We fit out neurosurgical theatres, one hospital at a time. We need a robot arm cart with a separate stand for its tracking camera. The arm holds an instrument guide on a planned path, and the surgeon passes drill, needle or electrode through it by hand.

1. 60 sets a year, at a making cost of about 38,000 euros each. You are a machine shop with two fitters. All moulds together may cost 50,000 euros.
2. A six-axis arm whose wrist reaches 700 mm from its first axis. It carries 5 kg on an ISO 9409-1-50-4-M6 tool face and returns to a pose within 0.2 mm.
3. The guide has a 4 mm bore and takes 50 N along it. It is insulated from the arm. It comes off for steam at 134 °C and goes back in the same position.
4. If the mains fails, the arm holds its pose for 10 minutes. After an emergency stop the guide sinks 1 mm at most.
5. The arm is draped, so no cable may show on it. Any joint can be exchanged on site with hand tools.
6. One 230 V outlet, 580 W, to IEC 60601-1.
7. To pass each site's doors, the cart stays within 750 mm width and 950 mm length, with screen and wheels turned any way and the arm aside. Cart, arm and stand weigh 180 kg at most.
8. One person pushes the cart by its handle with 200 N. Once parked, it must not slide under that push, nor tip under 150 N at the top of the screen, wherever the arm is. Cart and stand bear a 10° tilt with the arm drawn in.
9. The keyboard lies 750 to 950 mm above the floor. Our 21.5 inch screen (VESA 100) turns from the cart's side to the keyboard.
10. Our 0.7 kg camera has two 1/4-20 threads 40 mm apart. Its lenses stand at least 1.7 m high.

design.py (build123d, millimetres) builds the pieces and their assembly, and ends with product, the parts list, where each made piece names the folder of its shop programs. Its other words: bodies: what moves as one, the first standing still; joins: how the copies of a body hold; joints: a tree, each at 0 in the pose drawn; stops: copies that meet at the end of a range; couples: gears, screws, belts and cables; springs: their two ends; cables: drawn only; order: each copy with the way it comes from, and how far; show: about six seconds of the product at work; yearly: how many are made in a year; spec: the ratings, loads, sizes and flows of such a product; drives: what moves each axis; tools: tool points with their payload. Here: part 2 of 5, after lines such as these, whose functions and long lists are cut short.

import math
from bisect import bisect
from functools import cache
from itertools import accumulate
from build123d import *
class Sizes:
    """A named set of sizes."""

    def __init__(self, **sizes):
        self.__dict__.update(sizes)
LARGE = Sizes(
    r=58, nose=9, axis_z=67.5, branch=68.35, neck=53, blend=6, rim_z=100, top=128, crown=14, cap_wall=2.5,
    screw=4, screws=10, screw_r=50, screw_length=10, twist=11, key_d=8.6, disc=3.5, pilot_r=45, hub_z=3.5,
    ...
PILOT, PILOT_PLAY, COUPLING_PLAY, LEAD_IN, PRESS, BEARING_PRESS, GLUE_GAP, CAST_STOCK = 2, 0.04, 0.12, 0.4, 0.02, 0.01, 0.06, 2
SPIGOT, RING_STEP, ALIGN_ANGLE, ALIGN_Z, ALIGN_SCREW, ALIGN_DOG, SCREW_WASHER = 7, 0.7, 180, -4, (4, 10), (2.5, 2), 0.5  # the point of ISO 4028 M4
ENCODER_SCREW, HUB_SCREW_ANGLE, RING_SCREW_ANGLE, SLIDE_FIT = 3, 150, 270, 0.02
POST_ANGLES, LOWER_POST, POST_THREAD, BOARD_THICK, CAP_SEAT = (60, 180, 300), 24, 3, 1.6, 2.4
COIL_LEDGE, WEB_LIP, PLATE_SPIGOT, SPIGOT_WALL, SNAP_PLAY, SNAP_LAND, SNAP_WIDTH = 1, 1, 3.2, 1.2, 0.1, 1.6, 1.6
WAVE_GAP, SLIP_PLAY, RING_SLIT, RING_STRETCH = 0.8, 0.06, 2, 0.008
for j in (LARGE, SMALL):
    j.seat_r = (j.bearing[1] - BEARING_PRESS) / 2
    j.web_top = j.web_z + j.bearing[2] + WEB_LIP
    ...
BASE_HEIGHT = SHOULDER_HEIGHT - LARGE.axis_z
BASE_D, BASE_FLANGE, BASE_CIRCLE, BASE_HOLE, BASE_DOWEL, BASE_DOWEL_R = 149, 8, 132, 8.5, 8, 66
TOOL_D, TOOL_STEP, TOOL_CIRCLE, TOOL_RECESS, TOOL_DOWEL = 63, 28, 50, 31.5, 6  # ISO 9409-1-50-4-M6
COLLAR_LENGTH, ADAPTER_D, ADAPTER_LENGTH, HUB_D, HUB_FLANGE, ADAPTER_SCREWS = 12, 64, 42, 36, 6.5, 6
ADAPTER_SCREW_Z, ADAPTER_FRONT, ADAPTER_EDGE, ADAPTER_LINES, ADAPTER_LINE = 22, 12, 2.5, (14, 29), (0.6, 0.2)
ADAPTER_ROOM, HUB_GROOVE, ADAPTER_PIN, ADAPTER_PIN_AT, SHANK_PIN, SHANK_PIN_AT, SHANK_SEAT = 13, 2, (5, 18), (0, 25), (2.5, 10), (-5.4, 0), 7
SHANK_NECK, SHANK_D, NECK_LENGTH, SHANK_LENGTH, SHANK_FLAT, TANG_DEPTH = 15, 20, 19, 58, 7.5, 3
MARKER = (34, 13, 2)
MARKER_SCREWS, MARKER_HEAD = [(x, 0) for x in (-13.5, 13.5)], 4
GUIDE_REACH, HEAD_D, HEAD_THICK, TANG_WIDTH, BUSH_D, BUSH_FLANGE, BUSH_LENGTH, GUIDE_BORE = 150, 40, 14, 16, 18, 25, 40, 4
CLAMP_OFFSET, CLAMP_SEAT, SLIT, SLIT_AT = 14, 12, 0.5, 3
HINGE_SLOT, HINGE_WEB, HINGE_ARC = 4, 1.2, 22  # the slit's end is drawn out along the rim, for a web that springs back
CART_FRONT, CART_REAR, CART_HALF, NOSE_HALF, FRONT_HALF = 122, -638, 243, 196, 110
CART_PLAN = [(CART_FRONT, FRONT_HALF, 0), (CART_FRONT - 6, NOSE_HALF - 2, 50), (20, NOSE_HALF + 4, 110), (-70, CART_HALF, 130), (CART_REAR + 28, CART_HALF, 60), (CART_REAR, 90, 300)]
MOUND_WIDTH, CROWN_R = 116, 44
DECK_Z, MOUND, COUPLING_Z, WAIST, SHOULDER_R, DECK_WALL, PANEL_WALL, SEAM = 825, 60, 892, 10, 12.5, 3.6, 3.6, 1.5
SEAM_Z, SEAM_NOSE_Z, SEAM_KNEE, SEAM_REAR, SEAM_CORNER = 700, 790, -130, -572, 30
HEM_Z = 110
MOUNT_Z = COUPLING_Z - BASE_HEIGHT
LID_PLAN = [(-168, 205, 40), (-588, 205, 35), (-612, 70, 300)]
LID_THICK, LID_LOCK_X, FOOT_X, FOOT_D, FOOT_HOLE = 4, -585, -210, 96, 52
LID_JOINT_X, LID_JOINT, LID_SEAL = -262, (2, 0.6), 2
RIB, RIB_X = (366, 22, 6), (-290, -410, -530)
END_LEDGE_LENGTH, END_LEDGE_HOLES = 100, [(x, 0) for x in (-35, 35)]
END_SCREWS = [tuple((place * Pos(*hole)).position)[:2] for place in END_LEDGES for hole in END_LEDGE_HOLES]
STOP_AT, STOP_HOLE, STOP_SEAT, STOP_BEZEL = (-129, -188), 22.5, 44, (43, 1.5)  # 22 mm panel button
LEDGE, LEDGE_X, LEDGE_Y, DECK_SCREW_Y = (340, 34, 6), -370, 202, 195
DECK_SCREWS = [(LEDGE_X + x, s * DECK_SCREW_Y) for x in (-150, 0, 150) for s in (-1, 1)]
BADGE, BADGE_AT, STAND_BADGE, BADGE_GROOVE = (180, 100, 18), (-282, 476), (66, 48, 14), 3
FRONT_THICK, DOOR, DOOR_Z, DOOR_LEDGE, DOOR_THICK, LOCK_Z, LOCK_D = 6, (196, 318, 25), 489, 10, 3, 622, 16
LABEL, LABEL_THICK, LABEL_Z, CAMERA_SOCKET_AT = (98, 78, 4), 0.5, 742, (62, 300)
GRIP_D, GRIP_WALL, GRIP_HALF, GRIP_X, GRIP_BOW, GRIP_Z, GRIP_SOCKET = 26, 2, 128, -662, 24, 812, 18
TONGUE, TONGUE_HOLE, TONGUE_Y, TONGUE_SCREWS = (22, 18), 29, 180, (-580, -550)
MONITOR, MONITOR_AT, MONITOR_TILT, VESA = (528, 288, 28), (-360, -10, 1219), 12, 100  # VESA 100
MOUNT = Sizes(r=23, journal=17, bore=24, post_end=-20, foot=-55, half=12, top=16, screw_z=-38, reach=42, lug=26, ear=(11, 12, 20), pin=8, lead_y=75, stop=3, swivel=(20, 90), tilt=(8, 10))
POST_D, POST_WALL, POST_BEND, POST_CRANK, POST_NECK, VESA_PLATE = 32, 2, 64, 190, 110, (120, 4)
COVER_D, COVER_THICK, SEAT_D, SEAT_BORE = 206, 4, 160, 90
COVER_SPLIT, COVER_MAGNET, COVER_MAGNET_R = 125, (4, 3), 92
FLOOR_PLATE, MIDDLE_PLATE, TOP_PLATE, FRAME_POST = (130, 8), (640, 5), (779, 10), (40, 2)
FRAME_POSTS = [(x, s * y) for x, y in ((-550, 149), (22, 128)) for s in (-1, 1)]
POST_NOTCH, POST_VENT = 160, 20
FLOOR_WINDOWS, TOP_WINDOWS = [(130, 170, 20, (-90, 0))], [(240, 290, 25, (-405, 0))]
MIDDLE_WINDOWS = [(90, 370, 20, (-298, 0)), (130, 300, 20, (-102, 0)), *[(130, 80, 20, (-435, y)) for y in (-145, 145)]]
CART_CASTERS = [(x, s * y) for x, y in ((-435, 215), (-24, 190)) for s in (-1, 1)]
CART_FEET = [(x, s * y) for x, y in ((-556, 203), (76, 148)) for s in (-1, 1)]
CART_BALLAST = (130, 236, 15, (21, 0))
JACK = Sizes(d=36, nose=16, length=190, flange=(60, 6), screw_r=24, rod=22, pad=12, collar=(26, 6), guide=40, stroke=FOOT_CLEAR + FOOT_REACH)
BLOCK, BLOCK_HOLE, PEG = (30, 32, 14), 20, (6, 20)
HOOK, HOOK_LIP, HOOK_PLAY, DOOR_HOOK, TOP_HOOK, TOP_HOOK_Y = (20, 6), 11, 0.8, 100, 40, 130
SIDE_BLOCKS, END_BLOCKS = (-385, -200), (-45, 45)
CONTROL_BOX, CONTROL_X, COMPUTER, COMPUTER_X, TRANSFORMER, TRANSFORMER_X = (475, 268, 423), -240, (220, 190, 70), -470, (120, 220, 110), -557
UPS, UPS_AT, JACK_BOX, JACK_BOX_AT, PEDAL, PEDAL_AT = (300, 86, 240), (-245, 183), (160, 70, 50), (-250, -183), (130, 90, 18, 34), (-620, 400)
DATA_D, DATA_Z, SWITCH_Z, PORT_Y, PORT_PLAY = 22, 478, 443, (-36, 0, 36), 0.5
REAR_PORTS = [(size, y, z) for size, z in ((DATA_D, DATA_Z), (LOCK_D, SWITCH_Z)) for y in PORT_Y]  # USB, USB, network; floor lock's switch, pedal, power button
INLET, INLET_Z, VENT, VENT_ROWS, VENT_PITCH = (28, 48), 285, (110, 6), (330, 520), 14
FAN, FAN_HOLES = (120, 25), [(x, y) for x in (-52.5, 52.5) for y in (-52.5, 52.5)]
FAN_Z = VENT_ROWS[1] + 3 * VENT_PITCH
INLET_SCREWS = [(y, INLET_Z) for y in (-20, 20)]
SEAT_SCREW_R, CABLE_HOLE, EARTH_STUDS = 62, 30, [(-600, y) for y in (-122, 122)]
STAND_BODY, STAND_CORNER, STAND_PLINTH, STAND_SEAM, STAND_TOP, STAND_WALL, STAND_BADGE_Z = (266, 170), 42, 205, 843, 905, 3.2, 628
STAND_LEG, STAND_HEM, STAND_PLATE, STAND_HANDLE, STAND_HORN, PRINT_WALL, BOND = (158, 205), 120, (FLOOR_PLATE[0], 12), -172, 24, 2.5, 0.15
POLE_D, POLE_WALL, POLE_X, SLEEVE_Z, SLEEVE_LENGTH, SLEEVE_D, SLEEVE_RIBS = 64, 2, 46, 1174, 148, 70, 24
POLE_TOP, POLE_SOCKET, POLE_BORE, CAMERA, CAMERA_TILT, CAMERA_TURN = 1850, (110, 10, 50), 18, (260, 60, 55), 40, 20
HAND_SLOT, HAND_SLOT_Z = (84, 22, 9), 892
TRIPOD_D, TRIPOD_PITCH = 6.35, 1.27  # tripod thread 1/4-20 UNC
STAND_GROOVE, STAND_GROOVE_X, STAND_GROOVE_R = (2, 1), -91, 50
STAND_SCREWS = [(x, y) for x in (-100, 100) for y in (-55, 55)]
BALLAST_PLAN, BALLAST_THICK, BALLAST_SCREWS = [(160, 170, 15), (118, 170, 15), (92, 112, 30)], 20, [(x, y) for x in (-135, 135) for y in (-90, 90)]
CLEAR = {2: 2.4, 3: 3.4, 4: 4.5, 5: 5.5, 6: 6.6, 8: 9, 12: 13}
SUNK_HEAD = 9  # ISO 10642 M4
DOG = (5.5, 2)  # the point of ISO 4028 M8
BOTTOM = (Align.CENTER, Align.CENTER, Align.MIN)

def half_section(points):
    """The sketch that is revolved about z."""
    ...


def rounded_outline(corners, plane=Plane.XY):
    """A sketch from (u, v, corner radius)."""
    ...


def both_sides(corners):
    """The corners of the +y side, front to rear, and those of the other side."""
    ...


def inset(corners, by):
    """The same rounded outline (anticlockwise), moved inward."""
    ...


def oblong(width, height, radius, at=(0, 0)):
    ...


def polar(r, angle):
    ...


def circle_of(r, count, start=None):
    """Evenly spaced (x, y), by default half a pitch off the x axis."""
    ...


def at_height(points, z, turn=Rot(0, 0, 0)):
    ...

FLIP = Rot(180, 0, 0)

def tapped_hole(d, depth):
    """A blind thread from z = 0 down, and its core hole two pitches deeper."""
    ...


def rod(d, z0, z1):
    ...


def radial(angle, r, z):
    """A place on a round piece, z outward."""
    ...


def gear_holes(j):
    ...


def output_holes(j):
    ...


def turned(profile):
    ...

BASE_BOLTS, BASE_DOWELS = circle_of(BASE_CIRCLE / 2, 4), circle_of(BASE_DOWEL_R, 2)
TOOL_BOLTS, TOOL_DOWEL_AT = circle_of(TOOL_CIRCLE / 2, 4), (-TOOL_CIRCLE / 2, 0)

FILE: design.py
def adapter_hub_profile():
    """Stays on the arm."""
    spigot, hub, flange = TOOL_RECESS / 2 - 0.03, HUB_D / 2 - 0.02, ADAPTER_D / 2 - 2
    return [(11, -3, 0.5), (spigot, -3, 0.5), (spigot, 0), (flange, 0, 0.3), (flange, HUB_FLANGE, 0.3), (hub, HUB_FLANGE), (hub, ADAPTER_SCREW_Z - 2.5), (hub - HUB_GROOVE, ADAPTER_SCREW_Z - 2.5),
            (hub - HUB_GROOVE, ADAPTER_SCREW_Z), (hub, ADAPTER_SCREW_Z + HUB_GROOVE), (hub, ADAPTER_LENGTH - ADAPTER_FRONT, 1), (11, ADAPTER_LENGTH - ADAPTER_FRONT, 0.5)]


def make_adapter_hub():
    with BuildPart() as part:
        revolve(half_section(adapter_hub_profile()), Axis.Z)
        with Locations(*TOOL_BOLTS):
            Hole(CLEAR[6] / 2)
        with Locations(TOOL_DOWEL_AT):
            Hole(TOOL_DOWEL / 2 + 0.01)
        with Locations(ADAPTER_PIN_AT):
            Hole((ADAPTER_PIN[0] - PRESS) / 2)
    return part.part


def adapter_profile():
    outer, floor = ADAPTER_D / 2, ADAPTER_LENGTH - ADAPTER_FRONT
    seat, (width, depth) = ADAPTER_LENGTH - SHANK_SEAT, ADAPTER_LINE
    lines = [point for z in ADAPTER_LINES for point in ((outer, z), (outer - depth, z), (outer - depth, z + width), (outer, z + width))]
    return [(outer - 1.5, 0.2), (outer, 0.2, 0.3), *lines, (outer, ADAPTER_LENGTH, ADAPTER_EDGE), (SHANK_NECK / 2, ADAPTER_LENGTH, LEAD_IN), (SHANK_NECK / 2, seat), (CLEAR[6] / 2, seat),
            (CLEAR[6] / 2, floor), (HUB_D / 2, floor), (HUB_D / 2, ADAPTER_ROOM, 0.8), (outer - 1.5, ADAPTER_ROOM)]


ADAPTER_SCREW_PLACES = [Rot(0, 0, 360 * k / ADAPTER_SCREWS) * Pos(ADAPTER_D / 2, 0, ADAPTER_SCREW_Z) * Rot(0, 90, 0) for k in range(ADAPTER_SCREWS)]


def make_adapter():
    with BuildPart() as part:
        revolve(half_section(adapter_profile()), Axis.Z)
        with Locations(*ADAPTER_SCREW_PLACES):
            add(rod(4, -16, 1), mode=Mode.SUBTRACT)
        with Locations(ADAPTER_PIN_AT):
            add(rod(ADAPTER_PIN[0] + SLIDE_FIT, ADAPTER_ROOM, ADAPTER_PIN[1] + 1.5), mode=Mode.SUBTRACT)
        with Locations(SHANK_PIN_AT):
            Hole((SHANK_PIN[0] - PRESS) / 2)
    return part.part


def shank_profile():
    """Its neck stands in the adapter's bore, clocked by a pin. A second pin locates the head along the slot, across the needle's path."""
    spigot, bore = (SHANK_NECK - 0.04) / 2, CLEAR[6] / 2
    return [(bore, -SHANK_SEAT), (spigot, -SHANK_SEAT, LEAD_IN), (spigot, NECK_LENGTH), (SHANK_D / 2, NECK_LENGTH, 1.5), (SHANK_D / 2, SHANK_LENGTH, 0.5), (bore, SHANK_LENGTH)]


MARKER_AT = radial(0, SHANK_FLAT, (NECK_LENGTH + SHANK_LENGTH - TANG_DEPTH) / 2)
SHANK_PIN_DEPTH, SLOT_FLOOR = SHANK_PIN[1] / 2 + 1, SHANK_LENGTH - TANG_DEPTH


def make_guide_shank():
    with BuildPart() as part:
        revolve(half_section(shank_profile()), Axis.Z)
        split(bisect_by=Plane.YZ.offset(SHANK_FLAT), keep=Keep.BOTTOM)
        with Locations((0, 0, SLOT_FLOOR)):
            Box(2 * SHANK_D, HEAD_THICK + 0.04, TANG_DEPTH, align=BOTTOM, mode=Mode.SUBTRACT)
        with Locations(SHANK_PIN_AT):
            add(rod(SHANK_PIN[0] - PRESS, -SHANK_SEAT, SHANK_PIN_DEPTH - SHANK_SEAT), mode=Mode.SUBTRACT)
            add(rod(SHANK_PIN[0] - PRESS, SLOT_FLOOR - SHANK_PIN_DEPTH, SLOT_FLOOR), mode=Mode.SUBTRACT)
        with Locations(MARKER_AT), Locations(*MARKER_SCREWS):
            add(rod(2, -SHANK_FLAT, 0), mode=Mode.SUBTRACT)
    return part.part


def make_marker_plate():
    """Carries the laser-marked checker pattern that the camera tracks. Stainless like the shank, and screwed to it, it bears the autoclave."""
    with BuildPart() as part:
        extrude(rounded_outline(oblong(*MARKER[:2], 1)), MARKER[2])
        with Locations(*at_height(MARKER_SCREWS, MARKER[2])):
            CounterSinkHole(CLEAR[2] / 2, MARKER_HEAD / 2, MARKER[2], 90)
    return part.part


TANG_LENGTH = GUIDE_REACH - COLLAR_LENGTH - ADAPTER_LENGTH - SHANK_LENGTH + TANG_DEPTH
CLAMP_AT = Pos(CLAMP_SEAT, CLAMP_OFFSET, 0) * Rot(0, 90, 0)
HEAD_PIN_AT = Pos(-TANG_LENGTH, SHANK_PIN_AT[0], 0) * Rot(0, -90, 0)
HINGE_R = HEAD_D / 2 - HINGE_WEB - HINGE_SLOT / 2
HINGE_ANGLE = -math.degrees(math.acos(SLIT_AT / HINGE_R))
HINGE_ENDS, HINGE_Y = [HINGE_ANGLE + s * HINGE_ARC / 2 for s in (-1, 1)], polar(HINGE_R, HINGE_ANGLE)[1]


def guide_head_outline():
    """x runs along the tool, the bore along z."""
    with BuildSketch() as sketch:
        Circle(HEAD_D / 2)
        Rectangle(TANG_LENGTH, TANG_WIDTH, align=(Align.MAX, Align.CENTER))
        fillet([v for v in sketch.vertices() if -HEAD_D / 2 < v.X < 0], 4)
    return sketch.sketch


def curved_slot(radius, start, end, width):
    with BuildSketch() as sketch:
        SlotArc(Edge.make_circle(radius, start_angle=start, end_angle=end), width)
    return sketch.sketch


def hinge_slot():
    return curved_slot(HINGE_R, *HINGE_ENDS, HINGE_SLOT)


def make_guide_head():
    """The jaw hangs on a long, thin web, and 250 N at the thumb screw hold the bush with 170 N. With the bush out, the slit shuts before the web yields, and is the jaw's stop."""
    with BuildPart() as part:
        extrude(guide_head_outline(), HEAD_THICK / 2, both=True)
        Hole(BUSH_D / 2)
        extrude(hinge_slot(), HEAD_THICK, both=True, mode=Mode.SUBTRACT)
        add(HEAD_PIN_AT * rod(SHANK_PIN[0] + SLIDE_FIT, -SHANK_PIN_DEPTH, 0), mode=Mode.SUBTRACT)
        with Locations((SLIT_AT, HINGE_Y)):
            Box(SLIT, HEAD_D, HEAD_THICK, align=(Align.CENTER, Align.MIN, Align.CENTER), mode=Mode.SUBTRACT)
        with Locations(CLAMP_AT):
            add(rod(7, 0, 10), mode=Mode.SUBTRACT)
            add(rod(CLEAR[4], SLIT_AT - CLAMP_SEAT, 0), mode=Mode.SUBTRACT)
            add(rod(4, -HEAD_D, SLIT_AT - CLAMP_SEAT), mode=Mode.SUBTRACT)
        with Locations(Pos(-TANG_LENGTH, 0, 0) * Rot(0, -90, 0)):
            add(tapped_hole(6, 14.5), mode=Mode.SUBTRACT)
    return part.part


def guide_bush_profile():
    """Hardened, and ground inside and out."""
    body, bore, top = BUSH_D / 2 - 0.015, GUIDE_BORE / 2, HEAD_THICK / 2
    return [(bore, top + 5 - BUSH_LENGTH), (4, top + 5 - BUSH_LENGTH), (body, -top - 6), (body, top), (BUSH_FLANGE / 2, top), (BUSH_FLANGE / 2, top + 5, 0.8), (bore, top + 5, 0.8)]


def make_guide_bush():
    return turned(guide_bush_profile())


def thumb_screw_profile():
    return [(0, -18), (2, -18, 0.5), (2, 0), (2.75, 0), (2.75, 6), (4, 6, 0.3), (4, 18, 0.5), (0, 18)]


def make_thumb_screw():
    return turned(thumb_screw_profile())


# ---------------------------------------------------------------- formed shells
def eased(t):
    t = min(max(t, 0), 1)
    return t * t * (3 - 2 * t)


def stations(corners, count):
    """Points round an outline from its +x end, closer where it turns, each with its inward direction."""
    wire = rounded_outline(corners).outer_wire()
    loop = [wire.position_at(k / 1500) for k in range(1500)]
    low = min(range(len(loop)), key=lambda k: loop[k].Y)
    upper = [p for p in loop[low:] + loop[:low] if p.Y > 0.1]
    if upper[0].X < upper[-1].X:
        upper.reverse()
    fine = [Vector(upper[0].X, 0), *upper, Vector(upper[-1].X, 0)]
    ways = [Vector(0, 1), *[(b - a).normalized() for a, b in zip(fine, fine[2:])], Vector(0, -1)]
    run = list(accumulate((b - a).length + 110 * (v - u).length for a, b, u, v in zip(fine, fine[1:], ways, ways[1:])))
    picks = [0, *[bisect(run, 2 * run[-1] * i / count) for i in range(1, count // 2)], len(fine) - 1]
    half = [(fine[k], Vector(-ways[k].Y, ways[k].X)) for k in picks]
    return half + [(Vector(p.X, -p.Y), Vector(n.X, -n.Y)) for p, n in half[-2:0:-1]]


def cubic_through(p):
    """The control points of the cubic that passes four evenly spaced points."""
    return [p[0], (p[1] * 18 - p[0] * 5 - p[2] * 9 + p[3] * 2) / 6, (p[2] * 18 - p[3] * 5 - p[1] * 9 + p[0] * 2) / 6, p[3]]


def inside_of(grid, wall, floor):
    """The patch that lies one wall inside another; its lower edge stays on the floor, if it has one."""
    patch, thirds = Face.make_bezier_surface(grid), [k / 3 for k in range(4)]
    rows = [[patch.position_at(u, v) + patch.normal_at(u, v) * wall for v in thirds] for u in thirds]
    if floor:
        rows[0] = [Vector(p.X, p.Y, grid[0][0].Z) for p in rows[0]]
    return list(zip(*[cubic_through(column) for column in zip(*[cubic_through(row) for row in rows])]))


def through_rings(rings, wall=0.0):
    """A smooth solid that follows closed rings of points, the first and the last two of them level; with a wall, the room inside it."""
    count, last = len(rings[0]), len(rings) - 1
    net = [[[(ring[i - 1] + p) / 2, p, (p + ring[(i + 1) % count]) / 2] for i, p in enumerate(ring)] for ring in rings]
    between = lambda k, other, i: net[other][i] if other in (0, last) else [(p + q) / 2 for p, q in zip(net[k][i], net[other][i])]
    bands = [[[between(k, k - 1, i), net[k][i], between(k, k + 1, i)] for i in range(count)] for k in range(1, last)]
    if wall:
        bands = [[inside_of(grid, wall, band is bands[0]) for grid in band] for band in bands]
    ends = [Face(Wire([Edge.make_bezier(*grid[k]) for grid in bands[k]])) for k in (0, -1)]
    return Solid(Shell([Face.make_bezier_surface([list(row) for row in grid]) for band in bands for grid in band] + ends))


def rim_height(x, y):
    """Level beside the work top, and rising toward the nose."""
    return DECK_Z + (MOUND - 22 + 18 * eased(1 - abs(y) / 170)) * eased((x + 110) / 190)


def seam_height(x):
    run = (x - SEAM_KNEE + math.hypot(x - SEAM_KNEE, 50)) / 2
    return SEAM_Z + (SEAM_NOSE_Z - SEAM_Z) * run / (CART_FRONT - SEAM_KNEE)


@cache
def deck_rings():
    """The waist under the rim leans in and does not undercut, so that the shell leaves its tool"""
    edge = stations(inset(both_sides(CART_PLAN), -0.4), 52)
    spots = [p + n * (WAIST + 2 * SHOULDER_R) for p, n in edge]
    rims, seams = [rim_height(q.X, q.Y) for q in spots], [seam_height(p.X) for p, _ in edge]
    level = lambda p, z: Vector(p.X, p.Y, z)
    rings = [[level(p - n * (0.05 * (s - 650)), 650) for (p, n), s in zip(edge, seams)]]
    for t, lean in ((0, 0), (0.18, 0.08), (0.5, 0.75), (0.8, 0.95), (1, 1)):
        rings.append([level(p + n * (WAIST * lean), s + (r - 2 * SHOULDER_R - s) * t) for (p, n), s, r in zip(edge, seams, rims)])
    rings.append([level(p + n * (WAIST + 0.8), r) for (p, n), r in zip(edge, rims)])
    crown = [Vector(*polar(CROWN_R, (2 * (math.degrees(math.atan2(q.Y + 1e-6, q.X)) % 360) + 360 * i / len(edge)) / 3)) for i, q in enumerate(spots)]
    slopes = [min((MOUND_WIDTH + 0.16 * abs(q.Y)) / (q - c).length, 0.75) for q, c in zip(spots, crown)]
    for flat, up, rise in ((0, 0, 0), (0.5, 0, 0), (1, 0, 0), (1, 0.12, 0), (1, 0.52, 0.96), (1, 0.75, 1), (1, 1, 1)):
        rings.append([level(q + (c - q) * (flat * (1 - share) + up * share), r + (DECK_Z + MOUND - r) * rise) for q, c, share, r in zip(spots, crown, slopes, rims)])
    return rings


def lid_corners():
    bay = FOOT_D / 2 + 12
    front = LID_PLAN[0][0]
    return [(front, bay, 14), *both_sides(LID_PLAN), (front, -bay, 14), (FOOT_X - bay, -bay, bay - 8), (FOOT_X - bay, bay, bay - 8)]


@cache
def deck_body(wall):
    return through_rings(deck_rings(), wall)


def seam_corners(gap=0.0):
    """The side panel's outline as seen along y (x, z); the deck's edge lies one seam outside it."""
    far = CART_FRONT + 20
    nose = SEAM_Z + (SEAM_NOSE_Z - SEAM_Z) * (CART_FRONT - 10 - SEAM_KNEE) / (CART_FRONT - SEAM_KNEE)
    return inset([(far, HEM_Z, 0), (far, nose, 0), (CART_FRONT - 10, nose, 30), (SEAM_KNEE - 10, SEAM_Z, 260), (SEAM_REAR, SEAM_Z, SEAM_CORNER), (SEAM_REAR, HEM_Z, 0)], -gap)


REAR_TOP = SEAM_Z - SEAM_CORNER
TONGUE_Z = sum(TOP_PLATE) + TONGUE[1] / 2


def make_deck_shell():
    with BuildPart() as part:
        add(deck_body(0))
        add(deck_body(DECK_WALL), mode=Mode.SUBTRACT)
        split(bisect_by=Plane.XY.offset(REAR_TOP), keep=Keep.TOP)
        extrude(rounded_outline(seam_corners(SEAM), Plane.XZ), 2 * CART_HALF, both=True, mode=Mode.SUBTRACT)
        extrude(rounded_outline(inset(lid_corners(), -SEAM), Plane.XY.offset(DECK_Z - 12)), 20, mode=Mode.SUBTRACT)
        add([rod(SEAT_D + 3, DECK_Z + MOUND - 15, DECK_Z + MOUND + 5), Pos(FOOT_X, 0) * rod(FOOT_HOLE, DECK_Z - 12, DECK_Z + 8)], mode=Mode.SUBTRACT)
        with Locations((*STOP_AT, DECK_Z + 2)):
            CounterBoreHole(STOP_HOLE / 2, STOP_SEAT / 2, 2, 12)
        with Locations(*[Pos(CART_REAR, s * TONGUE_Y, TONGUE_Z) * Rot(0, 90, 0) for s in (-1, 1)]):
            add(rod(TONGUE_HOLE, 0, 50), mode=Mode.SUBTRACT)
    return part.part


LEDGE_HOLES = [(x - LEDGE_X, LEDGE_Y - DECK_SCREW_Y) for x, y in DECK_SCREWS if y < 0]


def make_deck_ledge():
    """Bonded under the deck beside the opening: it carries the work top, and is screwed to the frame."""
    with BuildPart() as part:
        extrude(rounded_outline(oblong(*LEDGE[:2], 3)), -LEDGE[2])
        with Locations(*LEDGE_HOLES):
            CounterSinkHole(CLEAR[4] / 2, SUNK_HEAD / 2, LEDGE[2], 90)
    return part.part


def make_end_ledge():
    """Screwed to the frame over two spacers, under the palm rest or beside the monitor's foot, where hands lean on the work top."""
    with BuildPart() as part:
        extrude(rounded_outline(oblong(END_LEDGE_LENGTH, LEDGE[1], 3)), -LEDGE[2])
        with Locations(*END_LEDGE_HOLES):
            CounterSinkHole(CLEAR[4] / 2, SUNK_HEAD / 2, LEDGE[2], 90)
    return part.part


def make_work_top():
    with BuildPart() as part:
        extrude(rounded_outline(lid_corners()), LID_THICK)
        with Locations((LID_LOCK_X, 0)):
            Hole(LOCK_D / 2 + 0.25)
        with Locations((LID_JOINT_X, 0, LID_THICK - LID_JOINT[1])):
            Box(LID_JOINT[0], 2 * CART_HALF, LID_THICK, align=BOTTOM, mode=Mode.SUBTRACT)
    return part.part


def make_top_rib():
    """Bonded on edge under the work top, from ledge to ledge."""
    with BuildPart() as part:
        extrude(rounded_outline(oblong(*RIB[:2], 1)), RIB[2])
    return part.part


def cart_prism(by, low=HEM_Z, high=SEAM_NOSE_Z + 10):
    return Solid.extrude(rounded_outline(inset(both_sides(CART_PLAN), by), Plane.XY.offset(low)), (0, 0, high - low))


def side_panel():
    with BuildPart() as part:
        add(cart_prism(0, HEM_Z - 10))
        add(cart_prism(PANEL_WALL, HEM_Z - 10), mode=Mode.SUBTRACT)
        split(bisect_by=Plane.XZ.offset(FRONT_HALF + SEAM), keep=Keep.TOP)
        extrude(rounded_outline(seam_corners(), Plane.XZ), 2 * CART_HALF, mode=Mode.INTERSECT)
        extrude(rounded_outline(oblong(*BADGE, BADGE_AT), Plane.XZ), 2 * CART_HALF, mode=Mode.SUBTRACT)
    return part.part


def make_right_panel():
    return side_panel()


def make_left_panel():
    with BuildPart() as part:
        add(mirror(side_panel(), Plane.XZ, mode=Mode.PRIVATE))
    return part.part


def vent_slots():
    return [(0, z + k * VENT_PITCH) for z in VENT_ROWS for k in range(7)]

def make_rear_panel():
    with BuildPart() as part:
        add(cart_prism(0, high=REAR_TOP - SEAM))
        add(cart_prism(PANEL_WALL), mode=Mode.SUBTRACT)
        split(bisect_by=Plane.YZ.offset(SEAM_REAR - SEAM), keep=Keep.BOTTOM)
        with BuildSketch(Plane.YZ.offset(CART_REAR - 1)):
            with Locations(*vent_slots()):
                SlotOverall(*VENT)
            with Locations((0, INLET_Z)):
                RectangleRounded(*INLET, 3)
            with Locations(*INLET_SCREWS):
                Circle(CLEAR[3] / 2)
            with Locations(*[(y, FAN_Z + z) for y, z in FAN_HOLES]):
                Circle(CLEAR[4] / 2)
            for size, y, z in REAR_PORTS:
                with Locations((y, z)):
                    Circle((size + PORT_PLAY) / 2)
        extrude(amount=10, mode=Mode.SUBTRACT)
    return part.part


def front_corners():
    """As seen from the front: y, z."""
    top = seam_corners()[1][1]
    return oblong(2 * FRONT_HALF, top - HEM_Z, 2, (0, (top + HEM_Z) / 2))


def make_front_panel():
    """Its outer face is z = 0; the door lies in a rebate."""
    with BuildPart() as part:
        extrude(rounded_outline(front_corners()), -FRONT_THICK)
        extrude(rounded_outline(inset(oblong(*DOOR, (0, DOOR_Z)), -1)), -DOOR_THICK, mode=Mode.SUBTRACT)
        extrude(rounded_outline(inset(oblong(*DOOR, (0, DOOR_Z)), DOOR_LEDGE)), -FRONT_THICK, mode=Mode.SUBTRACT)
        with Locations(CAMERA_SOCKET_AT):
            Hole(LOCK_D / 2 + 0.25)
    return part.part


def make_door():
    with BuildPart() as part:
        extrude(rounded_outline(oblong(*DOOR, (0, DOOR_Z))), DOOR_THICK)
        with Locations((0, LOCK_Z)):
            Hole(LOCK_D / 2 + 0.25)
    return part.part


def hook_field(width):
    return oblong(width, HOOK[0], 3, (0, HOOK[0] / 2))


def hook(width, step):
    """Bonded by its face at z = 0 behind the edge of a cover that has its lock at the other."""
    with BuildPart() as part:
        extrude(rounded_outline(hook_field(width)), -HOOK[1])
        extrude(rounded_outline(oblong(width, HOOK[0] + HOOK_LIP, 3, (0, (HOOK[0] - HOOK_LIP) / 2)), Plane.XY.offset(-step)), step - HOOK[1])
    return part.part


DOOR_STEP = FRONT_THICK - DOOR_THICK + HOOK_PLAY


def make_door_hook():
    return hook(DOOR_HOOK, DOOR_STEP)


def make_top_hook():
    return hook(TOP_HOOK, HOOK_PLAY)


def make_rating_plate():
    with BuildPart() as part:
        extrude(rounded_outline(oblong(*LABEL)), LABEL_THICK)
    return part.part


def badge(size, wall):
    """Bonded behind a window of the panel: its field stands in the window, with a groove all round."""
    with BuildPart() as part:
        extrude(rounded_outline(inset(oblong(*size), -8)), -2)
        extrude(rounded_outline(inset(oblong(*size), BADGE_GROOVE)), wall - 1)
    return part.part


def make_cart_badge():
    return badge(BADGE, PANEL_WALL)


def make_stand_badge():
    return badge(STAND_BADGE, STAND_WALL)


def make_panel_block():
    """Bonded to a panel by its face at y = 0. A side panel's upper blocks carry pegs, so that it drops off once its two screws under the floor are out."""
    with BuildPart() as part:
        Box(*BLOCK, align=(Align.CENTER, Align.MIN, Align.MIN))
        with Locations((0, BLOCK_HOLE)):
            Hole((PEG[0] + 0.05) / 2)
    return part.part


# ---------------------------------------------------------------- handle
GRIP_R = (GRIP_HALF ** 2 + GRIP_BOW ** 2) / (2 * GRIP_BOW)
GRIP_ANGLE = math.degrees(math.asin(GRIP_HALF / GRIP_R))
GRIP_END = Pos(GRIP_X, GRIP_HALF, GRIP_Z) * Rot(0, 0, -GRIP_ANGLE) * Rot(-90, 0, 0)


def grip_path():
    tip = (GRIP_END * Pos(0, 0, GRIP_SOCKET)).position
    ends = [(tip.X, s * tip.Y, GRIP_Z) for s in (-1, 1)]
    bow = [(GRIP_X, -GRIP_HALF, GRIP_Z), (GRIP_X - GRIP_BOW, 0, GRIP_Z), (GRIP_X, GRIP_HALF, GRIP_Z)]
    return Wire([Edge.make_line(ends[0], bow[0]), Edge.make_three_point_arc(*bow), Edge.make_line(bow[2], ends[1])])


def tube_along(path, d, wall):
    with BuildPart() as part:
        with BuildSketch(Plane(path @ 0, z_dir=path % 0)):
            Circle(d / 2)
            Circle(d / 2 - wall, mode=Mode.SUBTRACT)
        sweep(path=path)
    return part.part


def make_grip():
    return tube_along(grip_path(), GRIP_D, GRIP_WALL)


@cache
def horn():
    """Grows from the grip's end into the deck's corner; its tongue passes the deck's wall and is screwed to the frame."""
    rows = [(GRIP_X + 8, 149, GRIP_Z, -25, 15.5, 15.5), (-640, 172, 810, -36, 17, 18), (-620, 192, 805, -50, 22, 23), (-594, 203, 797, -70, 29, 29), (-560, 204, 790, -90, 30, 33)]
    with BuildPart() as part:
        ends = [Plane(GRIP_END) * Face(Wire([Edge.make_ellipse(15.5, 15.5)]))]
        loft(ends + [Plane(Pos(x, y, z) * Rot(0, 0, turn) * Rot(-90, 0, 0)) * Face(Wire([Edge.make_ellipse(w, h)])) for x, y, z, turn, w, h in rows])
        add(deck_body(0).moved(Pos(-0.8, 0.4, 0.3)), mode=Mode.SUBTRACT)
        split(bisect_by=Plane.YZ.offset(-575), keep=Keep.BOTTOM)
        extrude(rounded_outline(inset(both_sides(CART_PLAN), WAIST + 6), Plane.XY.offset(GRIP_Z - 20)), 60, mode=Mode.SUBTRACT)
        with Locations((CART_REAR + 8, TONGUE_Y, TONGUE_Z)):
            Box(TONGUE_SCREWS[1] + 10 - CART_REAR - 8, *TONGUE, align=(Align.MIN, Align.CENTER, Align.CENTER))
        with Locations(GRIP_END):
            add(rod(GRIP_D + 0.4, -2, GRIP_SOCKET + 0.5), mode=Mode.SUBTRACT)
        with Locations(*[(x, TONGUE_Y, TONGUE_Z) for x in TONGUE_SCREWS]):
            Hole(CLEAR[6] / 2, TONGUE[1])
    return part.part


def make_left_horn():
    return horn()


def make_right_horn():
    with BuildPart() as part:
        add(mirror(horn(), Plane.XZ, mode=Mode.PRIVATE))
    return part.part


# ---------------------------------------------------------------- frame
def block_places():
    """Where the panels' blocks stand on a plate, y pointing inward: right side, left side, rear, front."""
    side = CART_HALF - PANEL_WALL
    return ([Pos(x, -side) for x in SIDE_BLOCKS] + [Pos(x, side) * Rot(0, 0, 180) for x in SIDE_BLOCKS]
            + [Pos(CART_REAR + PANEL_WALL, y) * Rot(0, 0, -90) for y in END_BLOCKS] + [Pos(CART_FRONT - FRONT_THICK, y) * Rot(0, 0, 90) for y in END_BLOCKS])


def block_holes():
    return [tuple((place * Pos(0, BLOCK_HOLE)).position)[:2] for place in block_places()]


def feet_of(size, x, y=0, margin=25):
    return [(x + sx * (size[0] / 2 - margin), y + sy * (size[1] / 2 - margin)) for sx in (-1, 1) for sy in (-1, 1)]


POST_SOCKET_HOLES = [(FOOT_X + x, y) for x, y in circle_of(34, 4)]
SEAT_HOLES = circle_of(SEAT_SCREW_R, 4, 0)
TONGUE_HOLES = [(x, s * TONGUE_Y) for x in TONGUE_SCREWS for s in (-1, 1)]
JACK_HOLES = circle_of(JACK.screw_r, 4)
JACK_SCREWS = [(x + u, y + v) for x, y in CART_FEET for u, v in JACK_HOLES]
FRAME_HOLES = {  # plate: {thread or ("plain", diameter): places}
    "floor": {5: block_holes() + JACK_SCREWS, 6: EARTH_STUDS, ("plain", CLEAR[12]): CART_CASTERS, ("plain", JACK.d + 1): CART_FEET, ("plain", POST_VENT): FRAME_POSTS,
              ("plain", CLEAR[6]): feet_of(CONTROL_BOX, CONTROL_X) + feet_of(TRANSFORMER, TRANSFORMER_X) + feet_of(UPS, *UPS_AT) + feet_of(JACK_BOX, *JACK_BOX_AT)},
    "middle": {5: block_holes()[4:], ("plain", CLEAR[6]): block_holes()[:4], ("plain", CLEAR[4]): feet_of(COMPUTER, COMPUTER_X), ("plain", 2 * CABLE_HOLE): [(FOOT_X, 0)], ("plain", CABLE_HOLE): [(0, 0), STOP_AT]},
    "top": {4: DECK_SCREWS + END_SCREWS, 6: POST_SOCKET_HOLES + TONGUE_HOLES, ("plain", CLEAR[8]): SEAT_HOLES,
            ("plain", SEAT_BORE - 20): [(0, 0)], ("plain", 45): [(FOOT_X, 0)], ("plain", 40): [STOP_AT], ("plain", 16): block_holes()[4:]},
}


def frame_plate(name, thick, by, windows=()):
    with BuildPart() as part:
        extrude(rounded_outline(inset(both_sides(CART_PLAN), by)), thick)
        for window in windows:
            extrude(rounded_outline(window), thick, mode=Mode.SUBTRACT)
        for size, points in FRAME_HOLES[name].items():
            with Locations(*points):
                Hole((size[1] if isinstance(size, tuple) else size) / 2)
    return part.part


def make_floor_plate():
    """A hole under each post vents it for welding and coating."""
    return frame_plate("floor", FLOOR_PLATE[1], 9, [oblong(*window) for window in FLOOR_WINDOWS])


def make_cart_ballast():
    """Hangs under the floor plate on the transformer's screws, between the rear feet, and weighs against the arm."""
    with BuildPart() as part:
        extrude(rounded_outline(oblong(*CART_BALLAST)), BALLAST_THICK)
        with Locations(*feet_of(TRANSFORMER, 0)):
            Hole(CLEAR[6] / 2)
    return part.part


def make_middle_plate():
    """Its corners are notched open. For welding, the posts are clamped into them from outside, which sets their pattern whatever the tube's size (EN 10219: 0.5 either way)."""
    out = (POST_NOTCH - FRAME_POST[0]) / 2
    notches = [oblong(POST_NOTCH, POST_NOTCH, 3, (x + math.copysign(out, x - CONTROL_X), y + math.copysign(out, y))) for x, y in FRAME_POSTS]
    return frame_plate("middle", MIDDLE_PLATE[1], 9, notches + [oblong(*window) for window in MIDDLE_WINDOWS])


def make_top_plate():
    """Whole round the arm's seat, and open under the work top to keep the cart's mass low."""
    return frame_plate("top", TOP_PLATE[1], 24, [oblong(*window) for window in TOP_WINDOWS])


POST_LENGTH = TOP_PLATE[0] - sum(FLOOR_PLATE)


def make_frame_post():
    side, wall = FRAME_POST
    with BuildPart() as part:
        with BuildSketch():
            RectangleRounded(side, side, 2 * wall)
            RectangleRounded(side - 2 * wall, side - 2 * wall, wall, mode=Mode.SUBTRACT)
        extrude(amount=POST_LENGTH)
    return part.part


SEAT_HEIGHT = MOUNT_Z - sum(TOP_PLATE)


def arm_seat_profile():
    return [(SEAT_BORE / 2, 0, 1), (SEAT_D / 2, 0, 1), (SEAT_D / 2, SEAT_HEIGHT, 0.5), (SEAT_BORE / 2, SEAT_HEIGHT, 1)]


def make_arm_seat():
    with BuildPart() as part:
        revolve(half_section(arm_seat_profile()), Axis.Z)
        with Locations(*at_height(BASE_BOLTS, SEAT_HEIGHT), *at_height(SEAT_HOLES, 0, FLIP)):
            add(tapped_hole(8, 20), mode=Mode.SUBTRACT)
        with Locations(*at_height(BASE_DOWELS, SEAT_HEIGHT)):
            add(rod(BASE_DOWEL - 0.02, -12, 0), mode=Mode.SUBTRACT)
    return part.part


COVER_TOP, COVER_HEM = BASE_HEIGHT + 1, DECK_Z + MOUND + 0.6 - MOUNT_Z
COVER_MAGNETS = [Pos(s * COVER_MAGNET_R, 0, (COVER_TOP + COVER_HEM) / 2) * Rot(-90, 0, 0) for s in (-1, 1)]


def base_cover_profile():
    top, foot, hem = COVER_TOP, BASE_D / 2 + 0.3, COVER_HEM
    return [(foot, 0, 0.5), (foot + 4, 0), (foot + 4, hem), (COVER_D / 2, hem, 0.5), (COVER_D / 2, top, 2), (LARGE.r + 0.7, top, 0.5), (LARGE.r + 0.7, top - COVER_THICK), (foot, top - COVER_THICK)]


def make_base_cover():
    """Half of the round plate under the arm: it stands on the seat and hides the base bolts. Magnets keep the halves together, and each lifts off with the shoulder turned away."""
    with BuildPart() as part:
        revolve(half_section(base_cover_profile()), Axis.Z, 180)
        with Locations(*COVER_MAGNETS):
            add(rod(COVER_MAGNET[0] + 0.3, 0, COVER_MAGNET[1]), mode=Mode.SUBTRACT)
    return part.part


SPACER_LENGTH = DECK_Z - DECK_WALL - LEDGE[2] - sum(TOP_PLATE)
STAND_SPACER_LENGTH = STAND_PLINTH - STAND_WALL - sum(STAND_PLATE)


def spacer_profile(bore, length):
    return [(bore / 2, 0), (7, 0, 0.5), (7, length, 0.5), (bore / 2, length)]


def make_deck_spacer():
    return turned(spacer_profile(CLEAR[4], SPACER_LENGTH))


def make_stand_spacer():
    """With the four screws under the stand's plate out, its whole body lifts along the pole."""
    with BuildPart() as part:
        revolve(half_section(spacer_profile(0, STAND_SPACER_LENGTH)), Axis.Z)
        with Locations(Pos(0, 0, STAND_SPACER_LENGTH), FLIP):
            add(tapped_hole(5, 10), mode=Mode.SUBTRACT)
    return part.part


# ---------------------------------------------------------------- monitor post
POST_SOCKET_TOP, POST_FOOT_Z, POST_SCREW_Z = DECK_Z + 1 - sum(TOP_PLATE), -22, 22
POST_SCREW_PLACES = [Rot(0, 0, angle) * Pos(0, 0, POST_SCREW_Z) * Rot(0, 90, 0) for angle in (180, 90)]


def post_socket_profile():
    bore = POST_D / 2 + 0.15
    return [(bore - 3, POST_FOOT_Z - 4, 0.5), (22, POST_FOOT_Z - 4, 0.5), (22, 0), (42, 0, 0.5), (42, 8, 0.5), (25, 8), (25, POST_SOCKET_TOP, 0.5), (bore, POST_SOCKET_TOP, 0.5), (bore, POST_FOOT_Z), (bore - 3, POST_FOOT_Z)]


def make_post_socket():
    with BuildPart() as part:
        revolve(half_section(post_socket_profile()), Axis.Z)
        with Locations(*circle_of(34, 4)):
            Hole(CLEAR[6] / 2)
        with Locations(*POST_SCREW_PLACES):
            add(rod(8, 0, 30), mode=Mode.SUBTRACT)
    return part.part


def post_foot_profile():
    return [(POST_D / 2 + 0.3, 0), (FOOT_D / 2, 0, 0.5), (FOOT_D / 2, 5, 1.5), (POST_D / 2 + 6, 9), (POST_D / 2 + 0.3, 9, 0.5)]


def make_post_foot():
    return turned(post_foot_profile())


MONITOR_FACE = Pos(*MONITOR_AT) * Rot(90 - MONITOR_TILT, 0, 0)
VESA_FACE = MONITOR_FACE * Pos(0, 0, -MONITOR[2] - 14)
MOUNT_TILT = VESA_FACE * Pos(0, 0, -MOUNT.lug)
MOUNT_AT = Pos(MOUNT_TILT.position) * Pos(0, MOUNT.reach, 0)
MOUNT_SCREW_PLACES = [radial(angle, 0, MOUNT.screw_z) for angle in (0, 90)]


def post_corners():
    """Cranked away from the arm's sweep."""
    back = [tuple((MOUNT_AT * Pos(0, 0, MOUNT.post_end - d)).position) for d in (POST_NECK, 0)]
    return [(FOOT_X, 0, sum(TOP_PLATE) + POST_FOOT_Z), (FOOT_X, 0, DECK_Z + 65), (FOOT_X, POST_CRANK, DECK_Z + 170), *back]


def make_monitor_post():
    """The points of two set screws enter it, so that its crank cannot be swung into the arm's way. The monitor swivels on its upright end, where the leads come out."""
    with BuildLine() as path:
        FilletPolyline(*post_corners(), radius=POST_BEND)
    tube = tube_along(path.wire(), POST_D, POST_WALL)
    with BuildPart() as part:
        add(tube)
        with Locations(*[Pos(FOOT_X, 0, sum(TOP_PLATE)) * place for place in POST_SCREW_PLACES]):
            add(rod(DOG[0] + 0.2, 0, POST_D), mode=Mode.SUBTRACT)
    return part.part


VESA_HOLES = [(x, y) for x in (-VESA / 2, VESA / 2) for y in (-VESA / 2, VESA / 2)]


# ---------------------------------------------------------------- camera stand
def stand_base_corners():
    x, y = STAND_LEG
    quarter = [(x + 12, 0, 0), (x + 48, y + 34, 34), (x - 24, y + 44, 34), (x - 70, y - 78, 70)]
    half = quarter[1:] + [(-u, v, r) for u, v, r in reversed(quarter[1:])]
    return [(quarter[0][0], 0, 500), *half, (-quarter[0][0], 0, 500), *[(u, -v, r) for u, v, r in reversed(half)]]


def smoothed(ring, times):
    for _ in range(times):
        ring = [(ring[i - 1] + p * 2 + ring[(i + 1) % len(ring)]) / 4 for i, p in enumerate(ring)]
    return ring


@cache
def stand_base_rings():
    edge = stations(stand_base_corners(), 56)
    x, y = STAND_BODY[0] / 2 + 14, STAND_BODY[1] / 2 + 14
    rays = smoothed([(Vector(p.X, 0.3 * p.Y).normalized() * 4 + Vector(*polar(1, 360 * i / len(edge)))).normalized() for i, (p, _) in enumerate(edge)], 6)
    plinth = [ray / ((ray.X / x) ** 6 + (ray.Y / y) ** 6) ** (1 / 6) for ray in rays]
    rings = [[p + n * by + Vector(0, 0, STAND_HEM + up) for p, n in edge] for by, up in ((-0.5, -8), (1, 12), (2.8, 44))]
    rings.append([(p + q) / 2 + Vector(0, 0, STAND_HEM + 54) for p, q in zip(smoothed([p for p, _ in edge], 8), plinth)])
    return rings + [[q * shrink + Vector(0, 0, STAND_PLINTH + up) for q in plinth] for shrink, up in ((1, -17), (0.99, 0), (0.86, 0))]


def make_stand_base_shell():
    with BuildPart() as part:
        add(through_rings(stand_base_rings()))
        add(through_rings(stand_base_rings(), STAND_WALL), mode=Mode.SUBTRACT)
        split(bisect_by=Plane.XY.offset(STAND_HEM), keep=Keep.TOP)
        for d, points in ((POLE_D + 24, [(POLE_X, 0)]), (CLEAR[5], STAND_SCREWS)):
            with Locations(*points):
                add(rod(d, STAND_PLINTH - 10, STAND_PLINTH + 5), mode=Mode.SUBTRACT)
    return part.part


def stand_plan():
    """Each half draws in by four degrees from the parting."""
    x, y = STAND_BODY[0] / 2, STAND_BODY[1] / 2
    return [(x + 3, 0, 0), (x - 3, y, STAND_CORNER), (3 - x, y, STAND_CORNER), (-x - 3, 0, 0), (3 - x, -y, STAND_CORNER), (x - 3, -y, STAND_CORNER)]


def stand_groove():
    return oblong(STAND_BODY[0], STAND_SEAM - STAND_PLINTH + 67, STAND_GROOVE_R, (STAND_GROOVE_X + STAND_BODY[0] / 2, (STAND_SEAM + STAND_PLINTH - 53) / 2))


def make_stand_panel():
    with BuildPart() as part:
        extrude(rounded_outline(stand_plan(), Plane.XY.offset(STAND_PLINTH + BOND)), STAND_SEAM - STAND_PLINTH - 2 * BOND)
        extrude(rounded_outline(inset(stand_plan(), STAND_WALL), Plane.XY.offset(STAND_PLINTH)), STAND_SEAM - STAND_PLINTH, mode=Mode.SUBTRACT)
        split(bisect_by=Plane.XZ, keep=Keep.TOP)
        extrude(rounded_outline(oblong(*STAND_BADGE, (0, STAND_BADGE_Z)), Plane.XZ), STAND_BODY[1], mode=Mode.SUBTRACT)
        with BuildSketch(Plane.XZ.offset(STAND_BODY[1] / 2 - STAND_GROOVE[1])):
            add(rounded_outline(stand_groove()))
            add(rounded_outline(inset(stand_groove(), STAND_GROOVE[0])), mode=Mode.SUBTRACT)
        extrude(amount=5, mode=Mode.SUBTRACT)
    return part.part


def stand_top_body(wall):
    """It leans out into two horns with a handle between them, round which the hand reaches through an opening; with a wall, the room inside it."""
    x, y, tip = STAND_BODY[0] / 2 + 2, STAND_BODY[1] / 2 + 1, STAND_TOP + STAND_HORN
    rows = [(STAND_SEAM, -x, x, y, 43), (STAND_SEAM + 16, -x - 3, x - 2, y - 2, 43), (STAND_SEAM + 32, -x - 12, x - 10, y - 7, 40), (STAND_SEAM + 48, STAND_HANDLE + 14, x - 19, y - 10, 34),
            (tip - 16, STAND_HANDLE + 1, x - 25, y - 11, 27), (tip - 6, STAND_HANDLE, x - 28, y - 12, 24), (tip, STAND_HANDLE + 6, x - 30, y - 14, 20)]
    pocket = [(STAND_SEAM + 14 - wall, STAND_HANDLE - 10, -112, 44), (tip + 1, STAND_HANDLE + 14, -62, 60)]
    with BuildPart() as part:
        loft([rounded_outline(inset(oblong(right - left, 2 * half, r, ((left + right) / 2, 0)), wall), Plane.XY.offset(z)) for z, left, right, half, r in rows])
        extrude(rounded_outline([(x, STAND_TOP, 0), (x, tip + 9, 0), (STAND_HANDLE + 6, tip + 9, 0), (STAND_HANDLE + 66, STAND_TOP, 150)], Plane.XZ.shift_origin((0, 0, -wall))), y + 5, both=True, mode=Mode.SUBTRACT)
        extrude(rounded_outline(inset(oblong(2 * y - 70, 40, 8, (0, tip + 12)), -wall), Plane.YZ.offset(STAND_HANDLE - 5)), 50, mode=Mode.SUBTRACT)
        loft([rounded_outline(inset(oblong(right - left, 2 * half, 24, ((left + right) / 2, 0)), -wall), Plane.XY.offset(z)) for z, left, right, half in pocket], mode=Mode.SUBTRACT)
        extrude(rounded_outline(inset(oblong(*HAND_SLOT, (0, HAND_SLOT_Z)), -wall), Plane.YZ.offset(STAND_HANDLE - 5)), 60, mode=Mode.SUBTRACT)
        if wall:
            split(bisect_by=Plane.XY.offset(tip - 14), keep=Keep.BOTTOM)
            split(bisect_by=Plane.XY.offset(STAND_SEAM + wall), keep=Keep.TOP)
    return part.part


def make_stand_top():
    """A shell, whose lip is bonded inside the two panels."""
    with BuildPart() as part:
        add(stand_top_body(0))
        add(stand_top_body(PRINT_WALL), mode=Mode.SUBTRACT)
        extrude(rounded_outline(inset(stand_plan(), STAND_WALL + 0.4), Plane.XY.offset(STAND_SEAM)), -12)
        extrude(rounded_outline(inset(stand_plan(), STAND_WALL + 0.4 + PRINT_WALL), Plane.XY.offset(STAND_SEAM + PRINT_WALL + 1)), -20, mode=Mode.SUBTRACT)
        with Locations((POLE_X, 0, STAND_TOP)):
            Hole(POLE_D / 2 + 0.5, 10)
    return part.part


def make_pole_collar():
    with BuildPart() as part:
        loft([rounded_outline(oblong(side, side, r), Plane.XY.offset(z)) for z, side, r in ((0, 104, 22), (4, 102, 22), (9, 88, 28), (17, 76, 35), (28, 71, 35))])
        Hole(POLE_D / 2 + 0.3)
    return part.part


STAND_CASTERS = [(sx * STAND_LEG[0], sy * STAND_LEG[1]) for sx in (-1, 1) for sy in (-1, 1)]
POLE_SOCKET_HOLES = circle_of(POLE_SOCKET[0] / 2 - 8, 4)


def make_stand_plate():
    with BuildPart() as part:
        extrude(rounded_outline(inset(stand_base_corners(), 10)), STAND_PLATE[1])
        for d, points in ((CLEAR[12], STAND_CASTERS), (CLEAR[5], STAND_SCREWS), (6, [(POLE_X + x, y) for x, y in POLE_SOCKET_HOLES]), (8, BALLAST_SCREWS), (CABLE_HOLE, [(POLE_X, 0)])):
            with Locations(*points):
                Hole(d / 2)
    return part.part


def make_stand_ballast():
    """Hangs under the stand's plate, between the casters, and weighs against a push on the handle or the pole."""
    half = BALLAST_PLAN + [(-x, y, r) for x, y, r in reversed(BALLAST_PLAN)]
    with BuildPart() as part:
        extrude(rounded_outline(both_sides(half)), BALLAST_THICK)
        for d, points in ((CLEAR[8], BALLAST_SCREWS), (BALLAST_THICK, STAND_SCREWS), (CABLE_HOLE, [(POLE_X, 0)])):
            with Locations(*points):
                Hole(d / 2)
    return part.part


POLE_SCREW_PLACES = [Rot(0, 0, angle) * Pos(0, 0, POLE_SOCKET[2] - 14) * Rot(0, 90, 0) for angle in (0, 90)]


def pole_socket_profile():
    d, flange, height = POLE_SOCKET
    bore = POLE_D / 2 + 0.15
    return [(20, 0, 0.5), (d / 2, 0, 0.5), (d / 2, flange, 0.5), (bore + 8, flange), (bore + 8, height, 0.5), (bore, height, 1), (bore, 4), (20, 4)]


def make_pole_socket():
    with BuildPart() as part:
        revolve(half_section(pole_socket_profile()), Axis.Z)
        with Locations(*POLE_SOCKET_HOLES):
            Hole(CLEAR[6] / 2)
        with Locations(*POLE_SCREW_PLACES):
            add(rod(8, 0, POLE_D), mode=Mode.SUBTRACT)
    return part.part


POLE_LENGTH = POLE_TOP - sum(STAND_PLATE) - 4


def make_pole():
    with BuildPart() as part:
        with BuildSketch():
            Circle(POLE_D / 2)
            Circle(POLE_D / 2 - POLE_WALL, mode=Mode.SUBTRACT)
        extrude(amount=POLE_LENGTH)
    return part.part


SLEEVE_GROOVES = [(SLEEVE_LENGTH - 6 * (SLEEVE_RIBS - 2) - 2) / 2 + 6 * k for k in range(SLEEVE_RIBS - 1)]


def sleeve_profile():
    outer, bore = SLEEVE_D / 2, POLE_D / 2 + 0.1
    ribs = [point for z in SLEEVE_GROOVES for point in ((outer, z), (outer - 1, z), (outer - 1, z + 2), (outer, z + 2))]
    return [(bore, 0, 0.5), (outer, 0, 1), *ribs, (outer, SLEEVE_LENGTH, 1), (bore, SLEEVE_LENGTH, 0.5)]


def make_pole_sleeve():
    return turned(sleeve_profile())


def pole_plug_profile():
    lap = POLE_D / 2 - POLE_WALL - 0.1
    return [(POLE_BORE / 2, -25, 1), (lap, -25, 1), (lap, 0), (POLE_D / 2, 0), (POLE_D / 2, 8, 1), (POLE_BORE / 2, 8, 1)]


PLUG_HOLES, BRACKET_HOLES = circle_of(24, 2, 0), circle_of(21, 2)


def make_pole_plug():
    with BuildPart() as part:
        revolve(half_section(pole_plug_profile()), Axis.Z)
        with Locations(*at_height(PLUG_HOLES, 8)):
            add(tapped_hole(6, 14), mode=Mode.SUBTRACT)
    return part.part


BRACKET = Sizes(thick=3, radius=3, width=70, foot=(-32, 36), leg=78, holes=(48, 20))
BRACKET_LEG = Pos(BRACKET.foot[1], 0, BRACKET.thick + BRACKET.radius) * Rot(0, -(90 - CAMERA_TILT), 0) * Pos(0, 0, -BRACKET.thick - BRACKET.radius)


def make_camera_bracket():
    """Stands on the swivel head. The camera is screwed to the underside of its raised leg, and looks down at the patient."""
    b, turn = BRACKET, 90 - CAMERA_TILT
    with BuildPart() as part:
        with Locations((b.foot[0], 0, 0)):
            Box(b.foot[1] - b.foot[0], b.width, b.thick, align=(Align.MIN, Align.CENTER, Align.MIN))
        revolve(Plane(origin=(b.foot[1], 0, b.thick / 2), x_dir=(0, 1, 0), z_dir=(1, 0, 0)) * Face.make_rect(b.width, b.thick), Axis((b.foot[1], 0, b.thick + b.radius), (0, -1, 0)), turn)
        with Locations(BRACKET_LEG):
            Box(b.leg, b.width, b.thick, align=(Align.MIN, Align.CENTER, Align.MIN))
            with Locations(*[(b.holes[0], s * b.holes[1]) for s in (-1, 1)]):
                Hole(CLEAR[6] / 2, 2 * b.thick)
        with Locations(*BRACKET_HOLES):
            Hole(CLEAR[6] / 2, 2 * b.thick)
        Hole(POLE_BORE / 2, 2 * b.thick)
    return part.part


# ---------------------------------------------------------------- bought: standard parts
def hexagon(across_flats, z=0):
    return Face(Wire.make_polygon([(*point, z) for point in circle_of(across_flats / math.sqrt(3), 6, 0)]))


def shank(d, length):
    return [(0, -length), (d / 2, -length, 0.12 * d), (d / 2, 0)]


def cap_screw(d, length):
    head, key = {2: (3.8, 1.5), 3: (5.5, 2.5), 4: (7, 3), 5: (8.5, 4), 6: (10, 5), TRIPOD_D: (9.5, 4.8), 8: (13, 6)}[d]
    with BuildPart() as part:
        revolve(half_section([*shank(d, length), (head / 2, 0), (head / 2, d, 0.08 * d), (0, d)]), Axis.Z)
        extrude(hexagon(key, d), -0.55 * d, mode=Mode.SUBTRACT)
    return part.part


def hex_screw(d, length):
    """With its captive washer, whose underside is z = 0."""
    across, height = {3: (5.5, 2), 4: (7, 2.8)}[d]
    with BuildPart() as part:
        revolve(half_section([*shank(d, length - SCREW_WASHER), (d, 0), (d, SCREW_WASHER), (0, SCREW_WASHER)]), Axis.Z)
        extrude(hexagon(across, SCREW_WASHER), height)
    return part.part


def marker_screw():
    with BuildPart() as part:
        revolve(half_section([*shank(2, 5)[:2], (1, -1), (MARKER_HEAD / 2, 0), (0, 0)]), Axis.Z)
        extrude(hexagon(1.3), -0.8, mode=Mode.SUBTRACT)
    return part.part


def cone_screw(d, length):
    with BuildPart() as part:
        revolve(half_section([(0, -length), (0.5, -length), (d / 2, d / 2 - 0.5 - length), (d / 2, 0), (0, 0)]), Axis.Z)
        extrude(hexagon(d / 2), -0.6 * d, mode=Mode.SUBTRACT)
    return part.part


def sunk_screw(d, length):
    with BuildPart() as part:
        revolve(half_section([*shank(d, length)[:2], (d / 2, -0.62 * d), (1.12 * d, 0), (0, 0)]), Axis.Z)
        extrude(hexagon(2.5), -0.45 * d, mode=Mode.SUBTRACT)
    return part.part


def set_screw(d, length):
    with BuildPart() as part:
        revolve(half_section([*shank(d, length), (0, 0)]), Axis.Z)
        extrude(hexagon(d / 2), -0.6 * d, mode=Mode.SUBTRACT)
    return part.part


def dog_screw(d, length, dog):
    with BuildPart() as part:
        revolve(half_section([(0, -length), (dog[0] / 2, -length, 0.3), (dog[0] / 2, dog[1] - length), (d / 2, dog[1] - length, 0.5), (d / 2, 0), (0, 0)]), Axis.Z)
        extrude(hexagon(d / 2), -0.6 * d, mode=Mode.SUBTRACT)
    return part.part


def nut(d, across, height):
    with BuildPart() as part:
        extrude(hexagon(across), height)
        Hole(d / 2)
    return part.part


def dowel(d, length):
    return turned([(0, 0), (d / 2, 0, 0.5), (d / 2, length, 0.5), (0, length)])


def ring(inner, outer, z0, z1):
    return turned([(inner, z0), (outer, z0), (outer, z1), (inner, z1)])


def washer(bore, outer, thick):
    return ring(bore / 2, outer / 2, 0, thick)


def grommet(hole, bore, depth):
    """Its flange lies on z = 0, and its neck is two per cent over the hole."""
    neck, flange = 0.51 * hole, 0.65 * hole
    return turned([(bore / 2, -depth), (neck, -depth, 0.2), (neck, 0), (flange, 0), (flange, 0.12 * hole, 0.04 * hole), (bore / 2, 0.12 * hole)])


def harness_grommet():
    with BuildPart() as part:
        add(grommet(CABLE_HOLE, LARGE.wire / 2, 7))
        with BuildSketch():
            SlotCenterToCenter(2 * LARGE.wire + 1, LARGE.wire, rotation=90)
        extrude(amount=10, both=True, mode=Mode.SUBTRACT)
    return part.part


def wave_washer(j):
    return ring(j.bearing[1] / 2 - 2.5, j.bearing[1] / 2 - 0.2, j.plate_top - 1 - WAVE_GAP, j.plate_top - 1)

def disc_spring(j):
    """As fitted, pressed through three quarters of its cone."""
    outer, bore, thick, height = j.disc_spring
    return turned([(bore / 2, j.clip_z - thick), (outer / 2, j.clip_z - height), (outer / 2, j.clip_z - height + thick), (bore / 2, j.clip_z)])


def circlip(j):
    groove, thick = j.circlip
    with BuildPart() as part:
        add(ring(groove / 2, groove / 2 + 2.4 * thick, j.clip_z, j.clip_z + thick))
        with Locations((groove / 2, 0, j.clip_z)):
            Box(8, 2, thick, align=BOTTOM, mode=Mode.SUBTRACT)
    return part.part


def snap_ring(j, inner):
    """A flat ring without lugs, before the front bearing."""
    with BuildPart() as part:
        add(ring(inner, inner + SNAP_WIDTH, j.web_z - j.snap.thick, j.web_z))
        with Locations((inner, 0, j.web_z)):
            Box(8, 3, 4 * j.snap.thick, mode=Mode.SUBTRACT)
    return part.part


def ball_track(j, play):
    r, middle = j.inner_ring / 2 + play, j.bearing[2] / 2
    return [(r, 0), (r, middle - 1), (r + 0.7, middle), (r, middle + 1), (r, j.bearing[2])]


def bearing_inner(j):
    return turned([(j.bearing[0] / 2, 0, 0.3), *ball_track(j, 0), (j.bearing[0] / 2, j.bearing[2], 0.3)])


def bearing_outer(j):
    return turned([(j.bearing[1] / 2, 0, 0.3), (j.bearing[1] / 2, j.bearing[2], 0.3), *ball_track(j, 0.05)[::-1]])


def hex_post(length, stud):
    with BuildPart() as part:
        extrude(hexagon(5), length)
        revolve(half_section([*shank(POST_THREAD, stud), (0, 0)]), Axis.Z)
        with Locations((0, 0, length)):
            Hole(POST_THREAD / 2, min(length - 1, 8))
    return part.part


# ---------------------------------------------------------------- bought: the units of a joint
def roller_track(j, play):
    middle = (j.race_z + j.web_z - 2) / 2
    return [(j.spline_r + play, middle - 2.5), (j.spline_r + 2.5 + play, middle), (j.spline_r + play, middle + 2.5)]


def output_depth(j):
    return j.output_screw_length - (j.gear_z - j.hub_z) + 1.5


def circular_spline(j):
    """The gear's output, with the inner ring of its crossed roller bearing."""
    teeth, back = j.gear_z + 1 + j.cam_width, j.web_z - 2.5
    with BuildPart() as part:
        revolve(half_section([(j.cup_r, j.gear_z), (j.spline_r, j.gear_z, 0.5), *roller_track(j, 0), (j.spline_r, back), (j.cup_r + 1, back), (j.cup_r + 1, teeth), (j.cup_r, teeth)]), Axis.Z)
        with Locations(*at_height(output_holes(j), j.gear_z, FLIP)):
            Hole(j.screw / 2, output_depth(j))
    return part.part


def output_bearing(j):
    bore, outer, back = j.spline_r + 0.05, j.gear_r - 0.02, j.web_z - 2
    with BuildPart() as part:
        revolve(half_section([(bore, back), (outer, back), (outer, j.race_z, 0.3), (bore, j.race_z), *roller_track(j, 0.05)]), Axis.Z)
        with Locations(*gear_holes(j)):
            Hole(CLEAR[j.screw] / 2)
    return part.part
